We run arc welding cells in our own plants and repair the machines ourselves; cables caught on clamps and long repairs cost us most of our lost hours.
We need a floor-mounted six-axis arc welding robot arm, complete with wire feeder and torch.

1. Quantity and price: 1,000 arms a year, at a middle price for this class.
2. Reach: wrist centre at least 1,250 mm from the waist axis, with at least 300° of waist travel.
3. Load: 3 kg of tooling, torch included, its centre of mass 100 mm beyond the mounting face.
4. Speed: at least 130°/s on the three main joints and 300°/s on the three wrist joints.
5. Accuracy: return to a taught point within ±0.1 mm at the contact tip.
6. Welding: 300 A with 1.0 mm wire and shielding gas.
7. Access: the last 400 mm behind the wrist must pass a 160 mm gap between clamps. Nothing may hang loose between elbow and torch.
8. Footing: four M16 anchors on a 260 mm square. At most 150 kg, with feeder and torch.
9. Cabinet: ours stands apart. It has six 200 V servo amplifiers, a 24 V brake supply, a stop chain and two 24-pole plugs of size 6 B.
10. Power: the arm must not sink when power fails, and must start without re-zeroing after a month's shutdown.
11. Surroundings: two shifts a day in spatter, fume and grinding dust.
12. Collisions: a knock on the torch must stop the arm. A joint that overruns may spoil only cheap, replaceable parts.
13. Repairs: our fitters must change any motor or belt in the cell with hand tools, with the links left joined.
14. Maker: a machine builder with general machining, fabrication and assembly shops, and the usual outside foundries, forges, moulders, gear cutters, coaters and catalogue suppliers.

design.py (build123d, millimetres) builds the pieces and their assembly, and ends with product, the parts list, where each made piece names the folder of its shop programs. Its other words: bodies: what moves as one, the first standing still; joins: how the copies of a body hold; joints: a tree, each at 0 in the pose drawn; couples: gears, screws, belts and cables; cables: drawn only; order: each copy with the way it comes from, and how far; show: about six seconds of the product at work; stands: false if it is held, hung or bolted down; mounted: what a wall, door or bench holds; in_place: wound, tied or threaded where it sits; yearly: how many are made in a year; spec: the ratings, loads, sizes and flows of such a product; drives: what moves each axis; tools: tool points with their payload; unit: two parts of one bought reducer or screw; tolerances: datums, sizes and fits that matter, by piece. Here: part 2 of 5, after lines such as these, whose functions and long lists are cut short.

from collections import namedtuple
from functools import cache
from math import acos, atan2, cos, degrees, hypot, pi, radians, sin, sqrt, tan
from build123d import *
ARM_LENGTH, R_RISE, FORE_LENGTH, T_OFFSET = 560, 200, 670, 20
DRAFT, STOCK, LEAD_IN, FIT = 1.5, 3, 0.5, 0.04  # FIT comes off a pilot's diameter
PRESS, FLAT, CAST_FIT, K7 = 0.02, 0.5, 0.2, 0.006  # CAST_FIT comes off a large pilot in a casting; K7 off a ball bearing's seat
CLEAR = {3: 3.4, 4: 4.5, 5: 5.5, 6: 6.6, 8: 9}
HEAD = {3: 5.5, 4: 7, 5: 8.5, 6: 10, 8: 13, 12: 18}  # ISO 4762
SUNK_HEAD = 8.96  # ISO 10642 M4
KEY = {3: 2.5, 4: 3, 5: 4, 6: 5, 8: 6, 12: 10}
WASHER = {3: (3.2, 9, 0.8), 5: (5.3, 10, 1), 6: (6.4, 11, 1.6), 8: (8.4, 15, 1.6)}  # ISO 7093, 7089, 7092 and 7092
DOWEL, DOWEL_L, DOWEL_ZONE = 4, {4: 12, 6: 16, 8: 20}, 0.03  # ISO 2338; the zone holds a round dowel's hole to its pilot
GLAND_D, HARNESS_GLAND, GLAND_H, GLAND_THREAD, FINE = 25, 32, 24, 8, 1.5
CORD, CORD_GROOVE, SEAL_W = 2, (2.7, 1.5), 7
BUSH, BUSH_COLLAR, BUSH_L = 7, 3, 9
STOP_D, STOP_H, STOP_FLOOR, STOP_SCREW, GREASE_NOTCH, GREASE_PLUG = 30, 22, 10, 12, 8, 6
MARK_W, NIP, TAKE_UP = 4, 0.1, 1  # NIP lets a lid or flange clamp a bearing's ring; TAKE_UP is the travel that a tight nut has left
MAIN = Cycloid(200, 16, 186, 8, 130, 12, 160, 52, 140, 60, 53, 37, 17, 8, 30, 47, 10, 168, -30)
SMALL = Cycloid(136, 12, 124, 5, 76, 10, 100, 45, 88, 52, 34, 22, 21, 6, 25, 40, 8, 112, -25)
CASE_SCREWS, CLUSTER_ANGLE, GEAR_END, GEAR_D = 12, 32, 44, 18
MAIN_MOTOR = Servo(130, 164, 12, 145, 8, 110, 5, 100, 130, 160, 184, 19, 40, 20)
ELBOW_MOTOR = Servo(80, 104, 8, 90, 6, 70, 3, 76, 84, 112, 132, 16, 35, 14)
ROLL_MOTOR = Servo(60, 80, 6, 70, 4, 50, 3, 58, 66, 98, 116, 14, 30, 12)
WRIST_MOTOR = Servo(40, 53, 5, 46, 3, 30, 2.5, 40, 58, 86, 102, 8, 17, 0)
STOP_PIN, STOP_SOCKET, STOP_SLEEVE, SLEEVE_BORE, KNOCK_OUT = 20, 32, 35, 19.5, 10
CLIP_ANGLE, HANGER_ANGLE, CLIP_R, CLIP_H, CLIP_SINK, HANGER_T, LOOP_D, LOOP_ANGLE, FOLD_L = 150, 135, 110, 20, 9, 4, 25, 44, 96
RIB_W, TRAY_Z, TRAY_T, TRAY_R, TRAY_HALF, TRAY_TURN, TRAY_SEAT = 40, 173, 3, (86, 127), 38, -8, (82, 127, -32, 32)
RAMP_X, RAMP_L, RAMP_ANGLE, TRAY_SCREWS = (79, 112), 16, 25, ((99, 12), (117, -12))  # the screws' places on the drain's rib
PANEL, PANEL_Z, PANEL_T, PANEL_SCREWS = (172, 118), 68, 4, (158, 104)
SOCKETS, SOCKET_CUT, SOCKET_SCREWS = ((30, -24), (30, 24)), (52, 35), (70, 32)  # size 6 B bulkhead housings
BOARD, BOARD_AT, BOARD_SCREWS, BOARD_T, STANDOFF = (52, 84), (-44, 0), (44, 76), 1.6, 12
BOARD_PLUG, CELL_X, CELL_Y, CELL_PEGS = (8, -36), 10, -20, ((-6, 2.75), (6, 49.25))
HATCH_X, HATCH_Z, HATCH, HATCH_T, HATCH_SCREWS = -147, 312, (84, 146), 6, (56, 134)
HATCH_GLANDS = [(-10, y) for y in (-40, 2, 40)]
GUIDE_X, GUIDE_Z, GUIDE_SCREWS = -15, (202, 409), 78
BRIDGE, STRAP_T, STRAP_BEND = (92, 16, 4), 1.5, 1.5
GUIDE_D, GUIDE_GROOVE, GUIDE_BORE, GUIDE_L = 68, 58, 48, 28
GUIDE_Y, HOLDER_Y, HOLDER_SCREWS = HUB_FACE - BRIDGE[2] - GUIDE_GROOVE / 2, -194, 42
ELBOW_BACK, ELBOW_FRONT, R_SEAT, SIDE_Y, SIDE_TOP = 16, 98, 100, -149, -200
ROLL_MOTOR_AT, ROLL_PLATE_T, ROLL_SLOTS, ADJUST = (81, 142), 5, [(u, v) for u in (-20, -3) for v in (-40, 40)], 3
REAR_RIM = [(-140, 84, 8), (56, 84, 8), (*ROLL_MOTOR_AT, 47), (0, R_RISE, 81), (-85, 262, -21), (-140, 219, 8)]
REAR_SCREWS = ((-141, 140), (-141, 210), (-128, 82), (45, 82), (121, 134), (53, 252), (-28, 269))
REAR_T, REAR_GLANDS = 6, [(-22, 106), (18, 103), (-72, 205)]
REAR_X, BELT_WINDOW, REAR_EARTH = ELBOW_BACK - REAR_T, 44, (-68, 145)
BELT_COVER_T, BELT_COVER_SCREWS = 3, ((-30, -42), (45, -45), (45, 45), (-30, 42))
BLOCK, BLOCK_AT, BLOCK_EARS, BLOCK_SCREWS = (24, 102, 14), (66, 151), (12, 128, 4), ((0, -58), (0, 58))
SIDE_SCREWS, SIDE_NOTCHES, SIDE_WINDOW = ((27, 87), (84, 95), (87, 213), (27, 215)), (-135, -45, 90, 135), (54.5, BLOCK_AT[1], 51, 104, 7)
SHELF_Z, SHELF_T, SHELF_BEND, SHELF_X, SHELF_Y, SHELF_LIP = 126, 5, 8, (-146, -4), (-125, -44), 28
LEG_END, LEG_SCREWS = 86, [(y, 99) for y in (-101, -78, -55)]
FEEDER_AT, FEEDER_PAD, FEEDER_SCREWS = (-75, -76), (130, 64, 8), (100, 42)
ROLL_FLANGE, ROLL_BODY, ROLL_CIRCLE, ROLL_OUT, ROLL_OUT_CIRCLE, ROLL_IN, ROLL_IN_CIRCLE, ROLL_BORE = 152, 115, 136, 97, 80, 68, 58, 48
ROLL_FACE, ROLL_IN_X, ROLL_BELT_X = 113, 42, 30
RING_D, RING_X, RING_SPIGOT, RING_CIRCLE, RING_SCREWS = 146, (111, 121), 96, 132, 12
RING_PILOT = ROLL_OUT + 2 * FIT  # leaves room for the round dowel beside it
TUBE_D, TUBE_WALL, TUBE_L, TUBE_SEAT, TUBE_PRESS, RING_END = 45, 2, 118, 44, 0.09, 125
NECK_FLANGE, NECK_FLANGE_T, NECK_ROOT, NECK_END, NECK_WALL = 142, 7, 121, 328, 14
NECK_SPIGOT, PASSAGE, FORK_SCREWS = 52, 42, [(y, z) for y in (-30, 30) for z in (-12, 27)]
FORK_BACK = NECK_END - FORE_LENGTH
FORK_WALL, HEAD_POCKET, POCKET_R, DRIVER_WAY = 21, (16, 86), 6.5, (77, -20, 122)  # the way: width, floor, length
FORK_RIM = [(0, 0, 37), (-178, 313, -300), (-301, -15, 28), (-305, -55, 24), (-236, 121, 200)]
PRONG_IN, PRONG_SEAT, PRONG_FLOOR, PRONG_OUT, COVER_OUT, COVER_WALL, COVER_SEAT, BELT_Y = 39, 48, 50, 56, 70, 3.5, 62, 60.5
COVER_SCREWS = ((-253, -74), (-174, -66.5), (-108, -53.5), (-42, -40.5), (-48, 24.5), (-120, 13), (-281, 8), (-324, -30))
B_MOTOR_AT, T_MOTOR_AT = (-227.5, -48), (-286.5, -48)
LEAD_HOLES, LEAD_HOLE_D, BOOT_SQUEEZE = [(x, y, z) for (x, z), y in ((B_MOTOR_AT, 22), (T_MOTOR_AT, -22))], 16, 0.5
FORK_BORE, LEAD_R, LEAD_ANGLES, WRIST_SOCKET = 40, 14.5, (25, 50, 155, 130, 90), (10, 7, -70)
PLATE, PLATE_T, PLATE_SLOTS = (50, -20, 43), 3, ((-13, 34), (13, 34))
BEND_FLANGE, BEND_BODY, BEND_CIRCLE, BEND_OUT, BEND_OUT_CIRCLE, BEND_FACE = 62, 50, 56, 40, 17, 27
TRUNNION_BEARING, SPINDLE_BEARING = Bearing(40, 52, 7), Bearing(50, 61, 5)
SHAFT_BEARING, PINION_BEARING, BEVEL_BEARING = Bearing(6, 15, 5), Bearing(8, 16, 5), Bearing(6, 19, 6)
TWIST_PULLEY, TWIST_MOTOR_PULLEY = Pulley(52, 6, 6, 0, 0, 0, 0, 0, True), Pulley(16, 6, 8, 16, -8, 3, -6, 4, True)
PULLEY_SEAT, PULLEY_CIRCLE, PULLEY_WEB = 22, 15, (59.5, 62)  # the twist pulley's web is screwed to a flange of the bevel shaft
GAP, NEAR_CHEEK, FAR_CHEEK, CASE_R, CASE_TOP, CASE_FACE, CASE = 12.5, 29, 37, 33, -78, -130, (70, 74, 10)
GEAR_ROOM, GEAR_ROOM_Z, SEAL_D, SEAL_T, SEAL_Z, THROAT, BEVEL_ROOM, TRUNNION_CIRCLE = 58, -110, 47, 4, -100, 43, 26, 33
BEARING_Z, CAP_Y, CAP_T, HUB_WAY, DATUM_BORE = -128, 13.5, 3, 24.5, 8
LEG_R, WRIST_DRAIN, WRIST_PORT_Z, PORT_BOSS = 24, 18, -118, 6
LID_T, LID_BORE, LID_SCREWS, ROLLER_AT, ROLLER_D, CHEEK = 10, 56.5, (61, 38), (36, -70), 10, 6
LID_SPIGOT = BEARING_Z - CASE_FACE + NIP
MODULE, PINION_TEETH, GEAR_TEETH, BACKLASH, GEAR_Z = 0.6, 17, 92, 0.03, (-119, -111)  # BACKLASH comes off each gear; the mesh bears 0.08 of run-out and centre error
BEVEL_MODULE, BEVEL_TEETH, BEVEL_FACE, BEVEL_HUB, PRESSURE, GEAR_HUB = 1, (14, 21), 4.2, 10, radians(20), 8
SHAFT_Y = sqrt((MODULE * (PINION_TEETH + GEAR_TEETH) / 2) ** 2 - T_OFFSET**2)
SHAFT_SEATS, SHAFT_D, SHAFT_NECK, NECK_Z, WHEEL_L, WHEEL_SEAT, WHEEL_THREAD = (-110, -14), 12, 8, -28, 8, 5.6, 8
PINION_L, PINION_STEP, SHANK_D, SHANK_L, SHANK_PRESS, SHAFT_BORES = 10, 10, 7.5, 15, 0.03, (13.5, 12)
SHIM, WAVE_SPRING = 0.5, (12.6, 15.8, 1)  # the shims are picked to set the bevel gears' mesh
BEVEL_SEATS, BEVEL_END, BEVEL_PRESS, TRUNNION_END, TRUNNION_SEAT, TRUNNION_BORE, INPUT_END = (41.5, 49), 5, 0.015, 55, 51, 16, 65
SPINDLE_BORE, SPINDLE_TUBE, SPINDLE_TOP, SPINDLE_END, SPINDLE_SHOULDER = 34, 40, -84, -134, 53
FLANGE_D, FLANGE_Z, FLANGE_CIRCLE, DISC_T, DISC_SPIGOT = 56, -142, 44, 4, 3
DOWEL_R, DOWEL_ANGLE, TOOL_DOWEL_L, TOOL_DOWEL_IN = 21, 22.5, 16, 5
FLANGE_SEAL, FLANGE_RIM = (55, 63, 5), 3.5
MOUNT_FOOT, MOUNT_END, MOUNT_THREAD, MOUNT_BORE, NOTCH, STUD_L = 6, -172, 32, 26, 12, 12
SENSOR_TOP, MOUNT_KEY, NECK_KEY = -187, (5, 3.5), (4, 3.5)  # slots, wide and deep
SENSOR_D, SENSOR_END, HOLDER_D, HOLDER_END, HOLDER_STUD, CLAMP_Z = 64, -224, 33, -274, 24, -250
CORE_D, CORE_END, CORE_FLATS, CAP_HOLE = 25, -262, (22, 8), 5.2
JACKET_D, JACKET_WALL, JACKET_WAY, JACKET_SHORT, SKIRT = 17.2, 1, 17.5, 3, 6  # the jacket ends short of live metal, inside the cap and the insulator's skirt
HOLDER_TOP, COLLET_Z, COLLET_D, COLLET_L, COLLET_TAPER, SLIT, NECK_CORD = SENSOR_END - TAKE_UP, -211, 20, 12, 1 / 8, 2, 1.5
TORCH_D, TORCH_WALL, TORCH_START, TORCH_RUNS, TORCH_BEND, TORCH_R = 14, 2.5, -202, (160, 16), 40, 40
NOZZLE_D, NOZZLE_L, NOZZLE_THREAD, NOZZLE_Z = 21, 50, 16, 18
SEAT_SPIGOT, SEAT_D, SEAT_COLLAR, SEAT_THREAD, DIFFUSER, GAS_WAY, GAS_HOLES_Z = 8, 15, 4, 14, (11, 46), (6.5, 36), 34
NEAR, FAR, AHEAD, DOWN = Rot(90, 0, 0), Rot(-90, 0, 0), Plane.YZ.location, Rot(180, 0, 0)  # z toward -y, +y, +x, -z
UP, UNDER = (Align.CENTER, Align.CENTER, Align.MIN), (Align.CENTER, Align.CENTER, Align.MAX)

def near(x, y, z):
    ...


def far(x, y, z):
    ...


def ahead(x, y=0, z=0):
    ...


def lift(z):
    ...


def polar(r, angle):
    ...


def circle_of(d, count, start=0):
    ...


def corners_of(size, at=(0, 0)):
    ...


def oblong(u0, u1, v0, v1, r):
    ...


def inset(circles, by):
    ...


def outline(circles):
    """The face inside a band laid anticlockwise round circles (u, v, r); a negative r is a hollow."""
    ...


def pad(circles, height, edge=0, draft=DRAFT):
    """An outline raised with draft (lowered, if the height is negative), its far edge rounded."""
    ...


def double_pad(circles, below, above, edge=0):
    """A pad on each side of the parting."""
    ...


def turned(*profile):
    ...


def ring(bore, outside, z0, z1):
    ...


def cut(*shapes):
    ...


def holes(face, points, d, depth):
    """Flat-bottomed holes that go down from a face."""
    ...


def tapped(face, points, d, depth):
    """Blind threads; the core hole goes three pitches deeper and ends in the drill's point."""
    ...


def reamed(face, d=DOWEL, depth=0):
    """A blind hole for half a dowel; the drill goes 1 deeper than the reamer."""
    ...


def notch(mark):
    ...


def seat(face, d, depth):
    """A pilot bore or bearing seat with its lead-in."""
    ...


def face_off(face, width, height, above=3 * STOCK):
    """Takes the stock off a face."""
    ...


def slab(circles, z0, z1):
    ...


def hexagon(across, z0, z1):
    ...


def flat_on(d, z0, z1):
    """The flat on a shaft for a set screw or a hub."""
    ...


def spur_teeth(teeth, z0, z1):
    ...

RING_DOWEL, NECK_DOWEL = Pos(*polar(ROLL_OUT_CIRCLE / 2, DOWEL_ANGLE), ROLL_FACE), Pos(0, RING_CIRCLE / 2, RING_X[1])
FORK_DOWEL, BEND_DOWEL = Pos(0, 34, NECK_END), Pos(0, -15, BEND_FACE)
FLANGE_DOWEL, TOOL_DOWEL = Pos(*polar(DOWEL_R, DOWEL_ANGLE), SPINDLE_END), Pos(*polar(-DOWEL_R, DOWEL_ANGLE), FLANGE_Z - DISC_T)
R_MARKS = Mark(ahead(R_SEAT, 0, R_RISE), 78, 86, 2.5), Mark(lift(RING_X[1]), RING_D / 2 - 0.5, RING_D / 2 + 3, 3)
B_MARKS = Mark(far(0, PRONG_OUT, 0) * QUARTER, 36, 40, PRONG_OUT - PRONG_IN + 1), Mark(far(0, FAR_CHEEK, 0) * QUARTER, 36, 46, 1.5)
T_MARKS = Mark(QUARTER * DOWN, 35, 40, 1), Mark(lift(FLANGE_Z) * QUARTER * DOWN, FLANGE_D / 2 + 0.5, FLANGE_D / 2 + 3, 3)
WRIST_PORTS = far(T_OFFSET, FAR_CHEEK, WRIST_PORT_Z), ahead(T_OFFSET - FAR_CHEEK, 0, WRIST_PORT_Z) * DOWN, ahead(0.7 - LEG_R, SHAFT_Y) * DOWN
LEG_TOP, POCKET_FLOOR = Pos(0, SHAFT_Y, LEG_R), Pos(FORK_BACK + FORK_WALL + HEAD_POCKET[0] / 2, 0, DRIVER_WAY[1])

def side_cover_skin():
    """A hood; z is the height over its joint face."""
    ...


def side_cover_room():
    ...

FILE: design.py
def make_side_cover():
    with BuildPart() as cover:
        add(side_cover_skin())
        cut(side_cover_room())
        split(bisect_by=Plane.XY)
        cut(*[Pos(*point) * slab([(0, 0, 4), (*polar(14, angle), 4)], 8, 60) for point, angle in zip(SIDE_SCREWS, SIDE_NOTCHES)])
        holes(lift(8), SIDE_SCREWS, CLEAR[4], 8)
    return cover.part


def neck_section(wide, high, r, wall=0):
    """A rounded square whose upper and lower sides are crowned for draft."""
    u, v = wide - r, high - r
    return outline(inset([(-u, -v, r), (0, -v - u / 30, r), (u, -v, r), (u, v, r), (0, v + u / 30, r), (-u, v, r)], wall))


NECK_ROWS = [(126, 60, 60, 58), (146, 59, 58, 54), (180, 56, 52, 35), (215, 55, 49, 28), (270, 54, 47, 25), (NECK_END + 8, 54, 45, 23)]  # along, half width, half height, corner


def neck_skin():
    """z runs along the roll axis."""
    with BuildPart() as skin:
        loft([lift(z) * neck_section(*row) for z, *row in NECK_ROWS])
        add(AHEAD * double_pad(oblong(-90, 90, 0, NECK_END + 7, 5), 90, 90), mode=Mode.INTERSECT)
        with BuildPart():
            add(ring(0, NECK_FLANGE + 2 * STOCK, R_SEAT, NECK_END))
            add(AHEAD * double_pad(oblong(-90, 90, RING_X[1] - 4, RING_X[1] + NECK_FLANGE_T + 4, 5), 90, 90), mode=Mode.INTERSECT)
    return skin.part


def neck_room():
    with BuildPart() as room:
        loft([lift(z) * neck_section(*row, 6) for z, *row in NECK_ROWS])
        add(turned((0, 137), (40, 137), (80, 150), (80, NECK_END - NECK_WALL), (0, NECK_END - NECK_WALL)), mode=Mode.INTERSECT)
        add(turned((0, 82), (RING_SPIGOT / 2 - STOCK, 85), (RING_SPIGOT / 2 - STOCK, 145), (PASSAGE / 2 - STOCK, 145), (PASSAGE / 2 - STOCK, NECK_END + 34), (0, NECK_END + 36)))
    return room.part


def make_neck():
    root, front = lift(RING_X[1]) * DOWN, RING_X[1] + NECK_FLANGE_T
    with BuildPart() as neck:
        add(neck_skin())
        cut(neck_room())
        face_off(root, 170, 170)
        cut(ring(NECK_FLANGE, 170, RING_X[1], front), ring(NECK_ROOT + 1, 170, front, front + 6))
        seat(root, RING_SPIGOT, 6)
        holes(root, circle_of(RING_CIRCLE, RING_SCREWS, 15), CLEAR[5], NECK_FLANGE_T)
        r = (NECK_SPIGOT - FIT) / 2
        cut(turned((0, NECK_END + 3), (r, NECK_END + 3, -LEAD_IN), (r, NECK_END), (90, NECK_END), (90, NECK_END + 10), (0, NECK_END + 10)))
        holes(lift(NECK_END + 3), [(0, 0)], PASSAGE, 20)
        holes(lift(NECK_END), FORK_SCREWS, 8, NECK_WALL)
        holes(NECK_DOWEL * DOWN, [(0, 0)], DOWEL, NECK_FLANGE_T)
        reamed(FORK_DOWEL)
    return neck.part


def shell_room(wall, depth, boss):
    """The belt's room in a prong or its cover, with the bosses of the cover screws."""
    with BuildPart() as room:
        add(pad(inset(FORK_RIM, wall), depth, 2))
        cut(*[Pos(*point) * turned((0, 0), (boss, 0), (boss + abs(depth) / 25, depth), (0, depth)) for point in COVER_SCREWS])
    return room.part


def fork_skin():
    rim = PRONG_OUT + STOCK
    with BuildPart() as skin:
        extrude(ahead(FORK_BACK - 5) * neck_section(*NECK_ROWS[-1][1:]), 70)
        add(NEAR * double_pad([(FORK_BACK + 1, -60, 6), (-296, -60, 6), (-296, 8, 6), (-326, 50, 6), (FORK_BACK + 1, 50, 6)], rim, rim), mode=Mode.INTERSECT)
        add(NEAR * double_pad(FORK_RIM, rim, rim))
        for side in (-1, 1):
            cut(near(0, side * rim, 0) * shell_room(5.5, side * (rim - PRONG_FLOOR), 4.5))
        cut(near(0, PRONG_FLOOR + 1, 0) * pad([(-181, -44, 14), (-141, -41, 11)], 29, 5))
    return skin.part


def fork_room():
    """The slot between the prongs, the cable channel with the driver's way to the neck's screws, and the two motor pockets with their lead holes."""
    width, floor, length = DRIVER_WAY
    with BuildPart() as room:
        add(NEAR * double_pad([(-298, -1, 20), (-210, -36, -15), (-175, -90, 20), (45, -90, 20), (45, 50, 20), (-298, 50, 20)], PRONG_IN, PRONG_IN, 16))
        cut(lift(-120) * pad([(-230, 30, 20), (-148, 50, 40), (-230, 70, 20)], 98, 8))  # the left prong is stouter
        extrude(ahead(POCKET_FLOOR.position.X) * outline(oblong(-width / 2, width / 2, floor, 60, 8)), length)
        for x, y, z in LEAD_HOLES:
            add(near(x, 0, z) * double_pad(oblong(-24, 24, -22.5, 22.5, 6), 72, 72))
            add(Pos(x, y, z) * ring(0, LEAD_HOLE_D, 15, 36))
    return room.part


def make_fork():
    back = ahead(FORK_BACK) * DOWN
    with BuildPart() as fork:
        add(fork_skin())
        cut(fork_room())
        face_off(back, 140, 140)
        seat(back, NECK_SPIGOT, 4)
        holes(back, [(0, 0)], FORK_BORE, 46)
        cut(POCKET_FLOOR * slab(centred(HEAD_POCKET, POCKET_R), 0, 70))
        holes(ahead(FORK_BACK + FORK_WALL), FORK_SCREWS, CLEAR[8], FORK_WALL)
        reamed(ahead(-FORE_LENGTH) * FORK_DOWEL * DOWN)
        notch(B_MARKS[0])
        for face, side, (x, z) in ((near, -1, B_MOTOR_AT), (far, 1, T_MOTOR_AT)):
            face_off(face(-150, side * PRONG_OUT, 0), 400, 200)
            for u, v in COVER_SCREWS:
                tapped(face(u, side * PRONG_OUT, v), [(0, 0)], 3, 7)
            holes(face(0, side * PRONG_OUT, 0), [(0, 0)], BEND_FLANGE + 1.5, PRONG_OUT - PRONG_SEAT)
            extrude(near(x, side * PRONG_SEAT, z) * outline(oblong(-PLATE[0] / 2 - 2, PLATE[0] / 2 + 2, PLATE[1] - 1, PLATE[2] + 1, 7)), -side * 4, mode=Mode.SUBTRACT)
            for u, v in PLATE_SLOTS:
                holes(face(x + u, side * PRONG_SEAT, z + v), [(0, 0)], 4, 16)
        seat(near(0, -PRONG_SEAT, 0), BEND_BODY, 10)
        holes(near(0, -PRONG_SEAT, 0), circle_of(BEND_CIRCLE, 8), 3, 10)
        seat(far(0, PRONG_SEAT, 0), TRUNNION_BEARING.outside - K7, TRUNNION_BEARING.width + CAST_FIT)  # the reducer alone locates the wrist sideways
        holes(far(0, PRONG_SEAT, 0), [(0, 0)], BEND_BODY, 10)  # one bore goes through both prongs
    return fork.part


def fork_cover_skin(side):
    """z is the distance from the fork's middle plane: positive for the right cover."""
    low = PRONG_OUT - 2
    with BuildPart() as skin:
        add(lift(side * low) * pad(inset(FORK_RIM, 1.4), side * (COVER_OUT - low), 5))
    return skin.part


def fork_cover_room(side):
    low = PRONG_OUT - 2
    with BuildPart() as room:
        add(lift(side * low) * shell_room(5.4, side * (COVER_OUT - COVER_WALL - low), 5.5))
        add(lift(side * low) * pad(inset(FORK_RIM, 3), -side * 20))
    return room.part


@cache
def make_right_fork_cover():
    with BuildPart() as cover:
        add(fork_cover_skin(1))
        cut(fork_cover_room(1))
        split(bisect_by=Plane.XY.offset(PRONG_OUT))
        holes(lift(COVER_OUT), COVER_SCREWS, 8, COVER_OUT - COVER_SEAT)
        holes(lift(COVER_SEAT), COVER_SCREWS, CLEAR[3], COVER_SEAT - PRONG_OUT)
    return cover.part


def make_left_fork_cover():
    with BuildPart() as cover:
        add(make_right_fork_cover())
        mirror(about=Plane.XY, mode=Mode.REPLACE)
    return cover.part


def case_outline():
    """The square of the gear case, with cut corners."""
    u, v, c = CASE[0] / 2 - 3, CASE[1] / 2 - 3, CASE[2] - 2
    half = [(u - c, -v), (u - 0.7, c - v), (u, 0), (u - 0.7, v - c), (u - c, v)]
    return outline([(x, y, 3) for x, y in half] + [(-x, -y, 3) for x, y in half])


def wrist_skin():
    leg = [(0, 0, LEG_R), (-39, -36, -26), (-5, -119, 8), (5, -119, 8), (39, -36, -26)]
    with BuildPart() as skin:
        add(Pos(T_OFFSET, 0) * turned((0, CASE_FACE), (CASE_R + 1, CASE_FACE), (CASE_R - 1, CASE_TOP, 4), (0, CASE_TOP + 2)))
        with BuildPart():
            extrude(Pos(T_OFFSET, 0, CASE_FACE - 10) * case_outline(), 30)
            add(NEAR * double_pad(oblong(-40, 80, CASE_FACE - 4, CASE_FACE + 12, 4), 45, 45), mode=Mode.INTERSECT)
        add(NEAR * double_pad([(0, 0, 26), (-2, -86, 8), (39, -84, 8)], GAP + CHEEK, GAP + CHEEK, 2))
        add(NEAR * double_pad(leg, FAR_CHEEK + 2, GAP + 3, 3))  # round the twist shaft
        add(NEAR * turned((0, 0), (23.5, 0), (22.5, NEAR_CHEEK + 2), (0, NEAR_CHEEK + 2)))
        add([port * turned((0, -8), (PORT_BOSS + 1, -8), (PORT_BOSS, stock, 1), (0, stock)) for port, stock in zip(WRIST_PORTS, (2, 0))])
    return skin.part


def wrist_room():
    """The torch cable's way."""
    with BuildPart() as room:
        add(NEAR * double_pad(oblong(-50, 75, CASE_TOP - 4, 55, 6), GAP, GAP, 3))
        add(Pos(T_OFFSET, 0) * turned((0, CASE_FACE - 26), (THROAT / 2 - 3, CASE_FACE - 24), (THROAT / 2 - 3, CASE_TOP - 9), (GAP - 4, CASE_TOP - 9), (GAP - 4, CASE_TOP), (0, CASE_TOP)))
    return room.part


def shaft_seats():
    """Mouth, diameter and depth: the pinion's bearing slides under its spring, the upper one locates the twist shaft."""
    low, high = SHAFT_SEATS
    return ((Pos(0, SHAFT_Y, low - LEAD_IN) * DOWN, PINION_BEARING.outside + FIT / 4, PINION_BEARING.width + WAVE_SPRING[2] + LEAD_IN),
            (Pos(0, SHAFT_Y, high + LEAD_IN), SHAFT_BEARING.outside - K7, SHAFT_BEARING.width + LEAD_IN))


def make_wrist_body():
    under, shaft = Pos(T_OFFSET, 0, CASE_FACE) * DOWN, Pos(0, SHAFT_Y, CASE_FACE) * DOWN
    with BuildPart() as body:
        add(wrist_skin())
        cut(wrist_room())
        face_off(under, 100, 100)
        seat(under, SPINDLE_BEARING.outside - PRESS, BEARING_Z + SPINDLE_BEARING.width - CASE_FACE)
        for d, z in ((GEAR_ROOM, GEAR_ROOM_Z), (SEAL_D, SEAL_Z), (THROAT, CASE_TOP - 3)):
            holes(under, [(0, 0)], d, z - CASE_FACE)
        tapped(under, corners_of(LID_SCREWS), 3, 9)
        for face, d, depth in shaft_seats():
            holes(face * DOWN, [(0, 0)], round(d) + 2 * LEAD_IN, 40)
            seat(face, d, depth)
        for d, z in zip(SHAFT_BORES, (NECK_Z + 2, 0)):
            holes(shaft, [(0, 0)], d, z - CASE_FACE)
        holes(LEG_TOP * lift(STOCK), [(0, 0)], WRIST_DRAIN, LEG_R)
        holes(far(0, FAR_CHEEK + 5, 0), [(0, 0)], 280, 5)
        seat(far(0, FAR_CHEEK, 0), BEVEL_ROOM, FAR_CHEEK - CAP_Y)
        for port in WRIST_PORTS:
            holes(port * lift(1), [(0, 0)], 6, 2 * GREASE_PLUG)
        notch(B_MARKS[1])
        tapped(far(0, FAR_CHEEK, 0), circle_of(TRUNNION_CIRCLE, 4, 45), 3, 7)
        holes(near(0, -NEAR_CHEEK - 5, 0), [(0, 0)], 60, 5)
        seat(near(0, -NEAR_CHEEK, 0), BEND_OUT, NEAR_CHEEK - BEND_FACE)
        holes(near(0, -BEND_FACE, 0), circle_of(BEND_OUT_CIRCLE, 6), CLEAR[4], 15)
        reamed(NEAR * BEND_DOWEL)
        holes(near(0, -BEND_FACE, 0), [(0, 0)], DATUM_BORE, 15)  # in line with the trunnion's pilot; the reducer's pilot is cut from it
        holes(far(0, CAP_Y, 0), [(0, 0)], HUB_WAY, CAP_Y + BEND_FACE - 10)
        for d, depth in ((8, 1), (CLEAR[4], CHEEK), (4, 2 * (GAP + CHEEK))):
            holes(near(0, -GAP - CHEEK, 0), [ROLLER_AT], d, depth)
    return body.part


# ---------------------------------------------------------------- Turned pieces
# Each has a profile (r, z), which the lathe follows too.
def cord_radius(unit):
    return unit.pilot / 2 + 17


def grease_ports(unit, out=9):
    return circle_of(unit.pilot + 2 * out, 2, 90)


def motor_base_profile(unit, motor):
    floor, step, cup = -unit.pilot_h - 1, unit.motor_z + motor.pilot_h + 0.5, (unit.cup - CAST_FIT) / 2
    inner, outer = cord_radius(unit) - CORD_GROOVE[0] / 2, cord_radius(unit) + CORD_GROOVE[0] / 2
    return [(unit.seal / 2 - 4, floor), (unit.pilot / 2, floor), (unit.pilot / 2, 0, -LEAD_IN), (inner, 0), (inner, -CORD_GROOVE[1]), (outer, -CORD_GROOVE[1]), (outer, 0),
            (unit.flange / 2, 0, -LEAD_IN), (unit.flange / 2, -unit.plate, -LEAD_IN), (cup, -unit.plate), (cup, unit.motor_z, -1), (motor.pilot / 2, unit.motor_z, -LEAD_IN),
            (motor.pilot / 2, step), (unit.seal / 2, step, -LEAD_IN), (unit.seal / 2, step + SEAL_W), (unit.seal / 2 - 4, step + SEAL_W)]


def motor_base(unit, motor, start):
    """Centres a motor on its reducer and closes the grease room; two ports inside the O-ring fill and vent it."""
    with BuildPart() as base:
        add(turned(*motor_base_profile(unit, motor)))
        holes(lift(0), circle_of(unit.circle, CASE_SCREWS, start), CLEAR[unit.screw], unit.plate)
        tapped(lift(unit.motor_z) * DOWN, circle_of(motor.circle, 4, 45), motor.screw, motor.screw + 8)
        for ends in zip(grease_ports(unit, -5), grease_ports(unit)):
            cut(slab([(*end, GREASE_NOTCH / 2) for end in ends], -unit.pilot_h - 1, 0))
        holes(lift(0), grease_ports(unit), 6, -unit.motor_z)
    return base.part


def make_main_motor_base():
    return motor_base(MAIN, MAIN_MOTOR, 0)


def make_elbow_motor_base():
    return motor_base(SMALL, ELBOW_MOTOR, 15)


def stop_pin_profile():
    r = STOP_PIN / 2 + PRESS
    return [(0, -STOP_SOCKET), (r, -STOP_SOCKET, -1.5), (r, STOP_SLEEVE), (12, STOP_SLEEVE), (12, STOP_SLEEVE + 3, -1), (0, STOP_SLEEVE + 3)]


def make_stop_pin():
    """Soft steel: in an overrun at full speed it bends 8 at about 20 kN, which the head's lug bears, and is then replaced"""
    return turned(*stop_pin_profile())


def guide_ring_profile():
    half = [(GUIDE_BORE / 2, GUIDE_L / 2, -1), (GUIDE_D / 2, GUIDE_L / 2, -1), (GUIDE_D / 2, BRIDGE[1] / 2 + 0.2), (GUIDE_GROOVE / 2, BRIDGE[1] / 2 + 0.2)]
    return half + [(r, -z, *corner) for r, z, *corner in reversed(half)]


def make_guide_ring():
    return turned(*guide_ring_profile())


def roll_ring_profile():
    spigot = (RING_SPIGOT - CAST_FIT) / 2
    return [(TUBE_SEAT / 2, ROLL_FACE, -LEAD_IN / 2), (RING_PILOT / 2, ROLL_FACE), (RING_PILOT / 2, RING_X[0], -LEAD_IN), (RING_D / 2, RING_X[0], -1), (RING_D / 2, RING_X[1], -1),
            (spigot, RING_X[1]), (spigot, RING_END, -LEAD_IN), (TUBE_SEAT / 2, RING_END)]


def make_roll_ring():
    with BuildPart() as disc:
        add(turned(*roll_ring_profile()))
        holes(lift(RING_END), circle_of(ROLL_OUT_CIRCLE, 8), HEAD[5] + 1, 5)
        holes(lift(RING_END), circle_of(ROLL_OUT_CIRCLE, 8), CLEAR[5], RING_END - ROLL_FACE)
        holes(lift(RING_X[1]), circle_of(RING_CIRCLE, RING_SCREWS, 15), 5, RING_X[1] - RING_X[0])
        holes(RING_DOWEL * DOWN, [(0, 0)], DOWEL, RING_END - ROLL_FACE)
        reamed(NECK_DOWEL)
        notch(R_MARKS[1])
    return disc.part


def cable_tube_profile():
    bore, end, tight = TUBE_D / 2 - TUBE_WALL, RING_END - TUBE_L, (TUBE_SEAT + TUBE_PRESS) / 2
    return [(bore, end, -LEAD_IN), (TUBE_D / 2, end, -LEAD_IN), (TUBE_D / 2, ROLL_FACE), (tight, ROLL_FACE), (tight, RING_END, -LEAD_IN), (bore, RING_END, -LEAD_IN)]


def make_cable_tube():
    """Keeps the cables off the fast input shaft of the roll reducer"""
    return turned(*cable_tube_profile())


def trunnion_profile():
    pilot, journal, bore, tip = (BEVEL_ROOM - FIT) / 2, TRUNNION_BEARING.bore / 2, (BEVEL_BEARING.outside - K7) / 2, FAR_CHEEK - 3
    web = (BEVEL_SEATS[0] + BEVEL_BEARING.width, BEVEL_SEATS[1])
    return [(11, tip), (pilot, tip, -LEAD_IN), (pilot, FAR_CHEEK), (journal, FAR_CHEEK, -LEAD_IN), (journal, PRONG_SEAT), (journal + 2, PRONG_SEAT), (journal + 2, TRUNNION_END, -LEAD_IN),
            (bore, TRUNNION_END, -0.3), (bore, web[1]), (TRUNNION_BORE / 2, web[1]), (TRUNNION_BORE / 2, web[0]), (bore, web[0]), (bore, FAR_CHEEK, -LEAD_IN), (11, FAR_CHEEK)]


def make_trunnion():
    """Carries the wrist in the left prong, and the bevel shaft inside it"""
    with BuildPart() as trunnion:
        add(turned(*trunnion_profile()))
        holes(lift(TRUNNION_END), circle_of(TRUNNION_CIRCLE, 4, 45), 6, TRUNNION_END - TRUNNION_SEAT)
        holes(lift(TRUNNION_SEAT), circle_of(TRUNNION_CIRCLE, 4, 45), CLEAR[3], TRUNNION_SEAT - FAR_CHEEK)
    return trunnion.part


def bevel_shaft_profile():
    tight, r, pilot, rim = (BEVEL_END + BEVEL_PRESS) / 2, BEVEL_BEARING.bore / 2, TWIST_PULLEY.bore / 2, PULLEY_SEAT / 2
    start, shoulder, back, (face, end) = BEVEL_SEATS[0] - WHEEL_L, BEVEL_SEATS[0] - SHIM / 2, TRUNNION_END + LEAD_IN, PULLEY_WEB
    return [(0, start), (tight, start, -0.3), (tight, shoulder), (r, shoulder), (r, TRUNNION_END), (GEAR_HUB / 2, TRUNNION_END), (GEAR_HUB / 2, back),
            (rim, back, -0.3), (rim, face, -0.3), (pilot, face), (pilot, end, -LEAD_IN), (0, end)]


def make_bevel_shaft():
    """The twist pulley is screwed to its flange; the bevel pinion is pressed onto its other end, over a flat"""
    with BuildPart() as shaft:
        add(turned(*bevel_shaft_profile()))
        flat_on(BEVEL_END, BEVEL_SEATS[0] - WHEEL_L, BEVEL_SEATS[0] - SHIM)
        holes(lift(PULLEY_WEB[0]), circle_of(PULLEY_CIRCLE, 4), 3, PULLEY_WEB[0] - TRUNNION_END)
    return shaft.part

def twist_shaft_profile():
    r, (low, high) = SHAFT_BEARING.bore / 2, SHAFT_SEATS
    lower, upper = low + PINION_BEARING.width, high - SHAFT_BEARING.width
    return [(0, lower), (PINION_STEP / 2, lower), (SHAFT_D / 2, lower + 2), (SHAFT_D / 2, NECK_Z - 2), (SHAFT_NECK / 2, NECK_Z),
            (SHAFT_NECK / 2, upper), (r, upper), (r, high + WHEEL_L, -0.3), (0, high + WHEEL_L)]


def make_twist_shaft():
    """Stout, so that the pinion's teeth stay square to the spindle's under load"""
    with BuildPart() as shaft:
        add(turned(*twist_shaft_profile()))
        reamed(lift(SHAFT_SEATS[0] + PINION_BEARING.width) * DOWN, SHANK_D, SHANK_L + LEAD_IN)
        flat_on(SHAFT_BEARING.bore, SHAFT_SEATS[1], 0)
        tapped(lift(SHAFT_SEATS[1] + WHEEL_L), [(0, 0)], 3, WHEEL_THREAD)
    return shaft.part


def twist_pinion_profile():
    tip, journal, tight, top = MODULE * (PINION_TEETH + 2) / 2, PINION_BEARING.bore / 2, (SHANK_D + SHANK_PRESS) / 2, SHAFT_SEATS[0]
    shank = top + PINION_BEARING.width
    return [(0, top - PINION_L), (tip, top - PINION_L), (tip, top - LEAD_IN), (PINION_STEP / 2, top - LEAD_IN), (PINION_STEP / 2, top), (journal, top),
            (journal, shank - 2 * NIP), (tight, shank - 2 * NIP), (tight, shank + SHANK_L, -LEAD_IN), (0, shank + SHANK_L)]


def make_twist_pinion():
    """In one piece with its journal; its shank is pressed into the twist shaft"""
    with BuildPart() as pinion:
        add(turned(*twist_pinion_profile()))
        spur_teeth(PINION_TEETH, SHAFT_SEATS[0] - PINION_L, SHAFT_SEATS[0])
    return pinion.part


def spindle_profile():
    tip, journal, shoulder = MODULE * (GEAR_TEETH + 2) / 2, SPINDLE_BEARING.bore / 2, BEARING_Z + SPINDLE_BEARING.width
    return [(SPINDLE_BORE / 2, SPINDLE_END, -LEAD_IN), (journal, SPINDLE_END, -LEAD_IN), (journal, shoulder), (SPINDLE_SHOULDER / 2, shoulder), (SPINDLE_SHOULDER / 2, GEAR_Z[0]),
            (tip, GEAR_Z[0]), (tip, GEAR_Z[1]), (SPINDLE_TUBE / 2, GEAR_Z[1]), (SPINDLE_TUBE / 2, SPINDLE_TOP, -1), (SPINDLE_BORE / 2, SPINDLE_TOP, -1)]


def make_spindle():
    """The hollow shaft of the twist axis, with its gear"""
    with BuildPart() as spindle:
        add(turned(*spindle_profile()))
        spur_teeth(GEAR_TEETH, *GEAR_Z)
        tapped(lift(SPINDLE_END) * DOWN, circle_of(FLANGE_CIRCLE, 4), 3, 7)
        reamed(FLANGE_DOWEL * DOWN)
    return spindle.part


def tool_flange_profile():
    pilot, r, track, floor, rim = (SPINDLE_BEARING.bore + FIT) / 2, FLANGE_D / 2, FLANGE_SEAL[0] / 2, SPINDLE_END - NIP, FLANGE_Z + FLANGE_RIM
    return [(SPINDLE_BORE / 2, FLANGE_Z, -LEAD_IN), (r, FLANGE_Z, -LEAD_IN), (r, rim - LEAD_IN), (track, rim), (track, BEARING_Z, -LEAD_IN),
            (pilot, BEARING_Z, -0.3), (pilot, floor, LEAD_IN), (SPINDLE_BORE / 2, floor)]


def make_tool_flange():
    """Its collar clamps the bearing's inner ring, and is the hardened track of the lid's seal."""
    with BuildPart() as flange:
        add(turned(*tool_flange_profile()))
        holes(lift(FLANGE_Z) * DOWN, circle_of(FLANGE_CIRCLE, 4), 6, 3.5)
        holes(lift(SPINDLE_END), circle_of(FLANGE_CIRCLE, 4), CLEAR[3], SPINDLE_END - FLANGE_Z)
        holes(lift(SPINDLE_END), circle_of(FLANGE_CIRCLE, 4, 45), 5, SPINDLE_END - FLANGE_Z)
        holes(lift(SPINDLE_END), circle_of(2 * DOWEL_R, 2, DOWEL_ANGLE), DOWEL, SPINDLE_END - FLANGE_Z)
        notch(T_MARKS[1])
    return flange.part


def stud(d, z, way, length=STUD_L):
    """A fine thread that stands on a shoulder at z, with its relief."""
    root = d / 2 - 1.1
    return [(root, z), (root, z + way * 3), (d / 2, z + way * 3), (d / 2, z + way * length, -1)]


def insulating_disc_profile():
    bore, pilot = MOUNT_BORE / 2 + 1, (SPINDLE_BORE - FIT) / 2
    return [(bore, -DISC_SPIGOT), (pilot, -DISC_SPIGOT, -LEAD_IN), (pilot, 0), (FLANGE_D / 2, 0), (FLANGE_D / 2, DISC_T), (pilot, DISC_T),
            (pilot, DISC_T + DISC_SPIGOT, -LEAD_IN), (bore, DISC_T + DISC_SPIGOT)]


def make_insulating_disc():
    """Its spigots centre the sensor mount on the tool flange."""
    with BuildPart() as disc:
        add(turned(*insulating_disc_profile()))
        holes(lift(DISC_T), circle_of(FLANGE_CIRCLE, 4, 45), BUSH + 0.2, DISC_T)
        holes(lift(DISC_T), [polar(-DOWEL_R, DOWEL_ANGLE)], DOWEL + 0.2, DISC_T)
    return disc.part


def sensor_mount_profile():
    top = FLANGE_Z - DISC_T
    floor = top - DISC_SPIGOT - LEAD_IN
    return [(MOUNT_BORE / 2, floor), (SPINDLE_BORE / 2, floor), (SPINDLE_BORE / 2, top, -LEAD_IN), (FLANGE_D / 2, top, -LEAD_IN), (FLANGE_D / 2, MOUNT_END, -LEAD_IN),
            *stud(MOUNT_THREAD, MOUNT_END, -1, MOUNT_END - SENSOR_TOP), (MOUNT_BORE / 2, SENSOR_TOP, -0.3)]


def make_sensor_mount():
    foot = FLANGE_Z - DISC_T - MOUNT_FOOT
    with BuildPart() as mount:
        add(turned(*sensor_mount_profile()))
        with BuildSketch(Plane.XY.offset(foot)):  # notches for the screw heads
            with PolarLocations(FLANGE_CIRCLE / 2 + 5.5, 4, 45):
                SlotCenterToCenter(10, NOTCH)
        extrude(amount=MOUNT_END - foot, mode=Mode.SUBTRACT)
        holes(lift(FLANGE_Z - DISC_T), circle_of(FLANGE_CIRCLE, 4, 45), BUSH, MOUNT_FOOT)
        reamed(TOOL_DOWEL, depth=TOOL_DOWEL_IN)
        with Locations((0, MOUNT_BORE / 2, SENSOR_TOP)):  # for the sensor's key
            Box(MOUNT_KEY[0], 10, MOUNT_KEY[1], align=UP, mode=Mode.SUBTRACT)
    return mount.part


def cable_roller_profile():
    return [(2.1, 0.25 - GAP), (ROLLER_D / 2, 0.25 - GAP), (ROLLER_D / 2, GAP - 0.25, -LEAD_IN), (2.1, GAP - 0.25)]


def make_cable_roller():
    """Keeps the torch cable between the wrist's cheeks"""
    return turned(*cable_roller_profile())


def cone_at(z):
    return COLLET_D / 2 - COLLET_TAPER * (COLLET_Z - z), z


def neck_collet_profile():
    return [(TORCH_D / 2, COLLET_Z - COLLET_L, -0.3), cone_at(COLLET_Z - COLLET_L), cone_at(COLLET_Z), (TORCH_D / 2, COLLET_Z)]


def make_neck_collet():
    """The holder's cone shuts it on the torch neck; it carries the welding current"""
    with BuildPart() as collet:
        add(turned(*neck_collet_profile()))
        with Locations((0, COLLET_D / 2, COLLET_Z)):
            Box(SLIT, COLLET_D / 2, COLLET_L, align=UNDER, mode=Mode.SUBTRACT)
    return collet.part


def neck_holder_profile():
    bore = (TORCH_D + CAST_FIT) / 2
    return [cone_at(HOLDER_TOP + STUD_L), cone_at(HOLDER_TOP), (bore, HOLDER_TOP), (bore, CORE_END, -LEAD_IN), (CORE_D / 2, CORE_END, -LEAD_IN),
            (CORE_D / 2, HOLDER_TOP, -LEAD_IN), *stud(HOLDER_STUD, HOLDER_TOP, 1)]


def make_neck_holder():
    with BuildPart() as holder:
        add(turned(*neck_holder_profile()))
        holes(far(0, HOLDER_D / 2, CLAMP_Z), [(0, 0)], 5, HOLDER_D / 2)  # clamp screw
        with Locations(lift(CORE_END)), GridLocations(CORE_FLATS[0] + 4, 0, 2, 1):  # spanner flats
            Box(4, CORE_D, CORE_FLATS[1], align=UP, mode=Mode.SUBTRACT)
    return holder.part


def holder_cap_profile():
    bore, mouth = (CORE_D + CAST_FIT) / 2, JACKET_WAY / 2
    return [(bore, HOLDER_TOP, -LEAD_IN), (bore, CORE_END), (mouth, CORE_END), (mouth, HOLDER_END), (mouth + 2, HOLDER_END), (HOLDER_D / 2, HOLDER_END + 12, 14), (HOLDER_D / 2, HOLDER_TOP, -LEAD_IN)]


def make_holder_cap():
    """Insulates the holder; the sunken clamp screw, which steadies the neck, keeps it on. It slides down the neck to free the spanner flats."""
    with BuildPart() as cap:
        add(turned(*holder_cap_profile()))
        holes(far(0, HOLDER_D / 2, CLAMP_Z), [(0, 0)], CAP_HOLE, HOLDER_D / 2)
    return cap.part


def neck_tube(bore, outside, start, short=0):
    knee = TORCH_START - TORCH_RUNS[0]
    with BuildPart() as neck:
        with BuildLine(Plane.XZ) as path:
            Line((0, start), (0, knee))
            bend = JernArc((0, knee), (0, -1), TORCH_R, -TORCH_BEND)
            Line(bend @ 1, bend @ 1 + (TORCH_RUNS[1] - short) * (bend % 1))
        with BuildSketch(Plane.XY.offset(start)):
            Circle(outside / 2)
            Circle(bore / 2, mode=Mode.SUBTRACT)
        sweep(path=path.wire())
    return neck.part


def make_torch_neck():
    with BuildPart() as neck:
        add(neck_tube(TORCH_D - 2 * TORCH_WALL, TORCH_D, TORCH_START))
        chamfer(neck.faces().sort_by(Axis.Z)[-1].outer_wire().edges(), LEAD_IN)
        with Locations((0, TORCH_D / 2, TORCH_START)):  # the sensor's key clocks the neck here
            Box(NECK_KEY[0], TORCH_D, NECK_KEY[1], align=UNDER, mode=Mode.SUBTRACT)
    return neck.part


def make_neck_jacket():
    """The neck's dead outside: it takes spatter and knocks, and the sleeve parts it from the welding current."""
    return neck_tube(JACKET_D - 2 * JACKET_WALL, JACKET_D, CORE_END - JACKET_SHORT, JACKET_SHORT)


def nozzle_seat_profile():
    spigot, bore, r, end = TORCH_D / 2 - TORCH_WALL - 2 * FIT, GAS_WAY[0] / 2, DIFFUSER[0] / 2, DIFFUSER[1]
    return [(bore, -SEAT_SPIGOT), (spigot, -SEAT_SPIGOT, -LEAD_IN), (spigot, 0), (SEAT_D / 2, 0), (SEAT_D / 2, SEAT_COLLAR), *stud(SEAT_THREAD, SEAT_COLLAR, 1),
            (r, SEAT_COLLAR + STUD_L), (r, end, -LEAD_IN), (2.5, end), (2.5, GAS_WAY[1]), (bore, GAS_WAY[1])]


def make_nozzle_seat():
    """Silver-soldered into the neck; it carries insulator and contact tip, and lets the gas out between them."""
    with BuildPart() as diffuser:
        add(turned(*nozzle_seat_profile()))
        holes(lift(DIFFUSER[1]), [(0, 0)], 6, 8)  # M6 contact tip
        holes(ahead(DIFFUSER[0] / 2, 0, GAS_HOLES_Z), [(0, 0)], 3, DIFFUSER[0])
    return diffuser.part


def gas_nozzle_profile():
    r, bore, end = NOZZLE_D / 2, (NOZZLE_THREAD - FINE) / 2, NOZZLE_Z + NOZZLE_L
    return [(bore, NOZZLE_Z), (r, NOZZLE_Z, -1), (r, end - 12), (r - 1.5, end), (bore, end)]


def make_gas_nozzle():
    with BuildPart() as nozzle:
        add(turned(*gas_nozzle_profile()))
        holes(lift(NOZZLE_Z) * DOWN, [(0, 0)], NOZZLE_THREAD, STUD_L + 3)
    return nozzle.part


# ---------------------------------------------------------------- Sheet pieces
def slots(points, d, depth):
    """Slots along x, in which a motor slides to tension its belt."""
    cut(*[slab([(u - ADJUST / 2, v, d / 2), (u + ADJUST / 2, v, d / 2)], 0, depth) for u, v in points])


def centred(size, r, at=(0, 0)):
    return oblong(at[0] - size[0] / 2, at[0] + size[0] / 2, at[1] - size[1] / 2, at[1] + size[1] / 2, r)


def socket_points():
    return [point for at in SOCKETS for point in corners_of(SOCKET_SCREWS, at)]


def make_connector_plate():
    with BuildPart() as plate:
        add(slab(centred(PANEL, 6), 0, PANEL_T))
        cut(*[slab(centred(SOCKET_CUT, 2, at), 0, PANEL_T) for at in SOCKETS])
        holes(lift(PANEL_T), corners_of(PANEL_SCREWS), CLEAR[5], PANEL_T)
        holes(lift(PANEL_T), socket_points(), 4, PANEL_T)
        holes(lift(PANEL_T), corners_of(BOARD_SCREWS, BOARD_AT), 4.2, PANEL_T)  # self-clinching standoffs
    return plate.part


def make_battery_board():
    with BuildPart() as board:
        Box(*BOARD, BOARD_T, align=UP)
        holes(lift(BOARD_T), corners_of(BOARD_SCREWS), 3.2, BOARD_T)
        holes(lift(BOARD_T), [(x + u, CELL_Y + v) for x in (-CELL_X, CELL_X) for u, v in CELL_PEGS], 2.6, BOARD_T)
    return board.part


def make_harness_plate():
    with BuildPart() as plate:
        add(slab(centred(HATCH, 8), 0, HATCH_T))
        holes(lift(HATCH_T), corners_of(HATCH_SCREWS), CLEAR[5], HATCH_T)
        holes(lift(HATCH_T), HATCH_GLANDS[:1], HARNESS_GLAND, HATCH_T)
        holes(lift(HATCH_T), HATCH_GLANDS[1:], GLAND_D, HATCH_T)
    return plate.part


def hanger_points():
    return [polar(MAIN.circle / 2, side * 180 / CASE_SCREWS) for side in (1, -1)]


def make_loop_hanger():
    """Under two screws of the waist reducer; it carries the moving end of the harness loop"""
    with BuildPart() as hanger:
        add(slab([*[(*point, 9) for point in hanger_points()], (CLIP_R, 0, 12)], 0, HANGER_T))
        holes(lift(HANGER_T), hanger_points(), CLEAR[MAIN.screw], HANGER_T)
        holes(lift(HANGER_T), [(CLIP_R, 0)], CLEAR[5], HANGER_T)
    return hanger.part


def tray_points():
    return [tuple((Rot(0, 0, -TRAY_TURN) * Pos(*point)).position)[:2] for point in TRAY_SCREWS]


def tray_outline():
    """The flat between the two ramps."""
    with BuildSketch() as flat:
        with BuildLine():
            for x, r in zip(RAMP_X, TRAY_R):
                ThreePointArc((x, -TRAY_HALF), (r, 0), (x, TRAY_HALF))
            for y in (-TRAY_HALF, TRAY_HALF):
                Line((RAMP_X[0], y), (RAMP_X[1], y))
        make_face()
    return flat.face()


def make_loop_tray():
    """Bears the upper run of the waist's loop; both ends are bent down, so that the sleeve meets no edge"""
    width, middle = RAMP_X[1] - RAMP_X[0], sum(RAMP_X) / 2
    with BuildPart() as tray:
        with BuildLine(Plane.YZ.offset(middle)) as path:
            bend = JernArc((TRAY_HALF, TRAY_T / 2), (1, 0), 1.5 * TRAY_T, -RAMP_ANGLE)
            Line(bend @ 1, bend @ 1 + RAMP_L * (bend % 1))
        with BuildSketch(Plane(near(middle, TRAY_HALF, TRAY_T / 2))):
            Rectangle(width, TRAY_T)
        sweep(path=path.wire())
        mirror(about=Plane.XZ)
        extrude(tray_outline(), TRAY_T, dir=(0, 0, 1))
        with Locations([Pos(*point, TRAY_T) for point in tray_points()]):
            CounterSinkHole(CLEAR[4] / 2, SUNK_HEAD / 2, counter_sink_angle=90)
    return tray.part


def pair_at(pitch):
    return [(-pitch / 2, 0), (pitch / 2, 0)]


def make_guide_bridge():
    with BuildPart() as bridge:
        add(slab(centred(BRIDGE, 2), 0, BRIDGE[2]))
        holes(lift(BRIDGE[2]), pair_at(GUIDE_SCREWS), CLEAR[6], BRIDGE[2])
        holes(lift(BRIDGE[2]), pair_at(HOLDER_SCREWS), CLEAR[4], BRIDGE[2])
    return bridge.part


def make_guide_strap():
    """A saddle with two feet; z is the height over the bridge."""
    r, t, end = GUIDE_GROOVE / 2, STRAP_T, BRIDGE[0] / 2
    with BuildPart() as strap:
        with BuildSketch(Plane.XZ) as side:
            with BuildLine():
                for way in (-1, 1):
                    Polyline([(way * u, v) for u, v in ((r, r), (r, 0), (end, 0), (end, t), (r + t, t), (r + t, r))])
                for radius in (r, r + t):
                    CenterArc((0, r), radius, 0, 180)
            make_face()
            for way in (-1, 1):
                fillet(side.vertices().sort_by_distance((way * r, 0))[0], STRAP_BEND + t)
                fillet(side.vertices().sort_by_distance((way * (r + t), t))[0], STRAP_BEND)
        extrude(amount=BRIDGE[1] / 2, both=True)
        holes(lift(t), pair_at(GUIDE_SCREWS), CLEAR[6], t)
    return strap.part


def roll_plate_points():
    turn = degrees(atan2(ROLL_MOTOR_AT[1] - R_RISE, ROLL_MOTOR_AT[0]))
    return [tuple((Pos(*ROLL_MOTOR_AT) * Rot(0, 0, turn) * Pos(*point)).position)[:2] for point in ROLL_SLOTS]


def block_points():
    return [(BLOCK_AT[0] + u, BLOCK_AT[1] + v) for u, v in BLOCK_SCREWS]


def rear_threads():
    belt_cover = [tuple((REAR.inverse() * BELT_COVER * Pos(*point)).position)[:2] for point in BELT_COVER_SCREWS]
    return (REAR_GLANDS[:1], HARNESS_GLAND), (REAR_GLANDS[1:], GLAND_D), (LEG_SCREWS, 6), ([*roll_plate_points(), REAR_EARTH], 5), (belt_cover, 4)


def make_rear_cover():
    top = lift(REAR_T)
    with BuildPart() as cover:
        add(slab(REAR_RIM, 0, REAR_T))
        cut(slab([(0, R_RISE, BELT_WINDOW), (*ROLL_MOTOR_AT, ROLL_MOTOR.pilot / 2 + 4)], 0, REAR_T))  # the roll motor goes in with its belt on
        holes(top, REAR_SCREWS, CLEAR[5], REAR_T)
        for points, d in rear_threads():
            holes(top, points, d, REAR_T)
    return cover.part


def make_belt_cover():
    """Shuts the roll belt's window, and is slid against the motor's plate once the belt is tight"""
    ears = [(*point, 8) for point in BELT_COVER_SCREWS]
    with BuildPart() as cover:
        add(slab([(0, 0, BELT_WINDOW + 6), *ears[:2], (64.5, -42, 4), (64.5, 42, 4), *ears[2:]], 0, BELT_COVER_T))
        slots([(0, 0)], TUBE_D + 2, BELT_COVER_T)
        slots(BELT_COVER_SCREWS, CLEAR[4], BELT_COVER_T)
    return cover.part


def make_roll_motor_plate():
    (u0, v0), _, _, (u1, v1) = ROLL_SLOTS
    with BuildPart() as plate:
        add(slab([(u0 - 3, v0, 8), (u1, v0, 8), (24, -24, 8), (24, 24, 8), (u1, v1, 8), (u0 - 3, v1, 8)], 0, ROLL_PLATE_T))
        holes(lift(ROLL_PLATE_T), [(0, 0)], ROLL_MOTOR.pilot + 0.2, ROLL_PLATE_T)
        holes(lift(ROLL_PLATE_T), circle_of(ROLL_MOTOR.circle, 4, 45), ROLL_MOTOR.screw, ROLL_PLATE_T)
        slots(ROLL_SLOTS, CLEAR[5], ROLL_PLATE_T)
    return plate.part


def make_wrist_motor_plate():
    with BuildPart() as plate:
        add(slab(oblong(-PLATE[0] / 2, PLATE[0] / 2, *PLATE[1:], 7), 0, PLATE_T))
        holes(lift(PLATE_T), [(0, 0)], WRIST_MOTOR.pilot + 0.2, PLATE_T)
        holes(lift(PLATE_T), circle_of(WRIST_MOTOR.circle, 4, 45), CLEAR[3], PLATE_T)
        slots(PLATE_SLOTS, CLEAR[4], PLATE_T)
    return plate.part


def make_bearing_lid():
    """Its spigot centres it in the bearing's seat and clamps the outer ring; it carries the tool flange's seal."""
    r = (SPINDLE_BEARING.outside - PRESS - FIT) / 2
    with BuildPart() as lid:
        extrude(case_outline(), LID_T - LID_SPIGOT)
        add(turned((0, 0), (r, 0), (r, LID_T, -LEAD_IN), (0, LID_T)))
        notch(T_MARKS[0])
        seat(DOWN, FLANGE_SEAL[1], FLANGE_SEAL[2] + LEAD_IN)
        holes(DOWN, [(0, 0)], LID_BORE, LID_T)
        holes(lift(LID_T), corners_of(LID_SCREWS), CLEAR[3], LID_T)
    return lid.part


def angle_section(long, short):
    """A sheet's edge round one square bend: the corner is at the origin, the legs run along -x and -y."""
    t = SHELF_T
    with BuildSketch() as side:
        Polygon((0, 0), (-long, 0), (-long, -t), (-t, -t), (-t, -short), (0, -short), align=None)
        fillet(side.vertices().sort_by_distance((0, 0))[0], SHELF_BEND + t)
        fillet(side.vertices().sort_by_distance((-t, -t))[0], SHELF_BEND)
    return side.face()


def make_feeder_bracket():
    edge = SHELF_Y[0] + SHELF_BEND + SHELF_T
    with BuildPart() as bracket:
        extrude(near(REAR_X, SHELF_Y[1], SHELF_Z) * angle_section(REAR_X - SHELF_X[0], SHELF_Z - LEG_END), SHELF_Y[1] - edge, dir=(0, -1, 0))
        extrude(Pos(SHELF_X[0], SHELF_Y[0], SHELF_Z) * Rot(0, 0, -90) * NEAR * angle_section(4 * SHELF_T, SHELF_LIP), SHELF_X[1] - SHELF_X[0], dir=(1, 0, 0))
        holes(ahead(REAR_X), LEG_SCREWS, CLEAR[6], SHELF_T)
        holes(lift(SHELF_Z), corners_of(FEEDER_SCREWS, FEEDER_AT), BUSH + 0.2, SHELF_T)
    return bracket.part


def make_feeder_pad():
    with BuildPart() as sheet:
        Box(*FEEDER_PAD, align=UP)
        holes(lift(FEEDER_PAD[2]), corners_of(FEEDER_SCREWS), BUSH + 0.2, FEEDER_PAD[2])
    return sheet.part


# ---------------------------------------------------------------- Bought: fasteners, seals and bearings
@cache
def make_cap_screw(d, length):
    with BuildPart() as screw:
        add(turned((0, -length), (d / 2, -length, -d / 10), (d / 2, 0), (HEAD[d] / 2, 0), (HEAD[d] / 2, d, -d / 10), (0, d)))
        cut(hexagon(KEY[d], 0.45 * d, d))
    return screw.part


@cache
def make_set_screw(d, length):
    with BuildPart() as screw:
        add(turned((0, -length), (d / 2, -length, -d / 10), (d / 2, 0), (0, 0)))
        cut(hexagon(min(d / 2, 8), -min(d / 2, 7), 0))
    return screw.part


@cache
def make_sunk_screw(d, length):
    with BuildPart() as screw:
        add(turned((0, -length), (d / 2, -length, -d / 10), (d / 2, (d - SUNK_HEAD) / 2), (SUNK_HEAD / 2, 0), (0, 0)))
        cut(hexagon(2.5, -1.5, 0))
    return screw.part


def make_standoff():
    return ring(3, 4.2, 0, STANDOFF)


@cache
def make_washer(d):
    return ring(*WASHER[d][:2], 0, WASHER[d][2])


@cache
def make_dowel(d, length):
    return turned((0, 0), (d / 2, 0, -d / 10), (d / 2, length, -d / 10), (0, length))
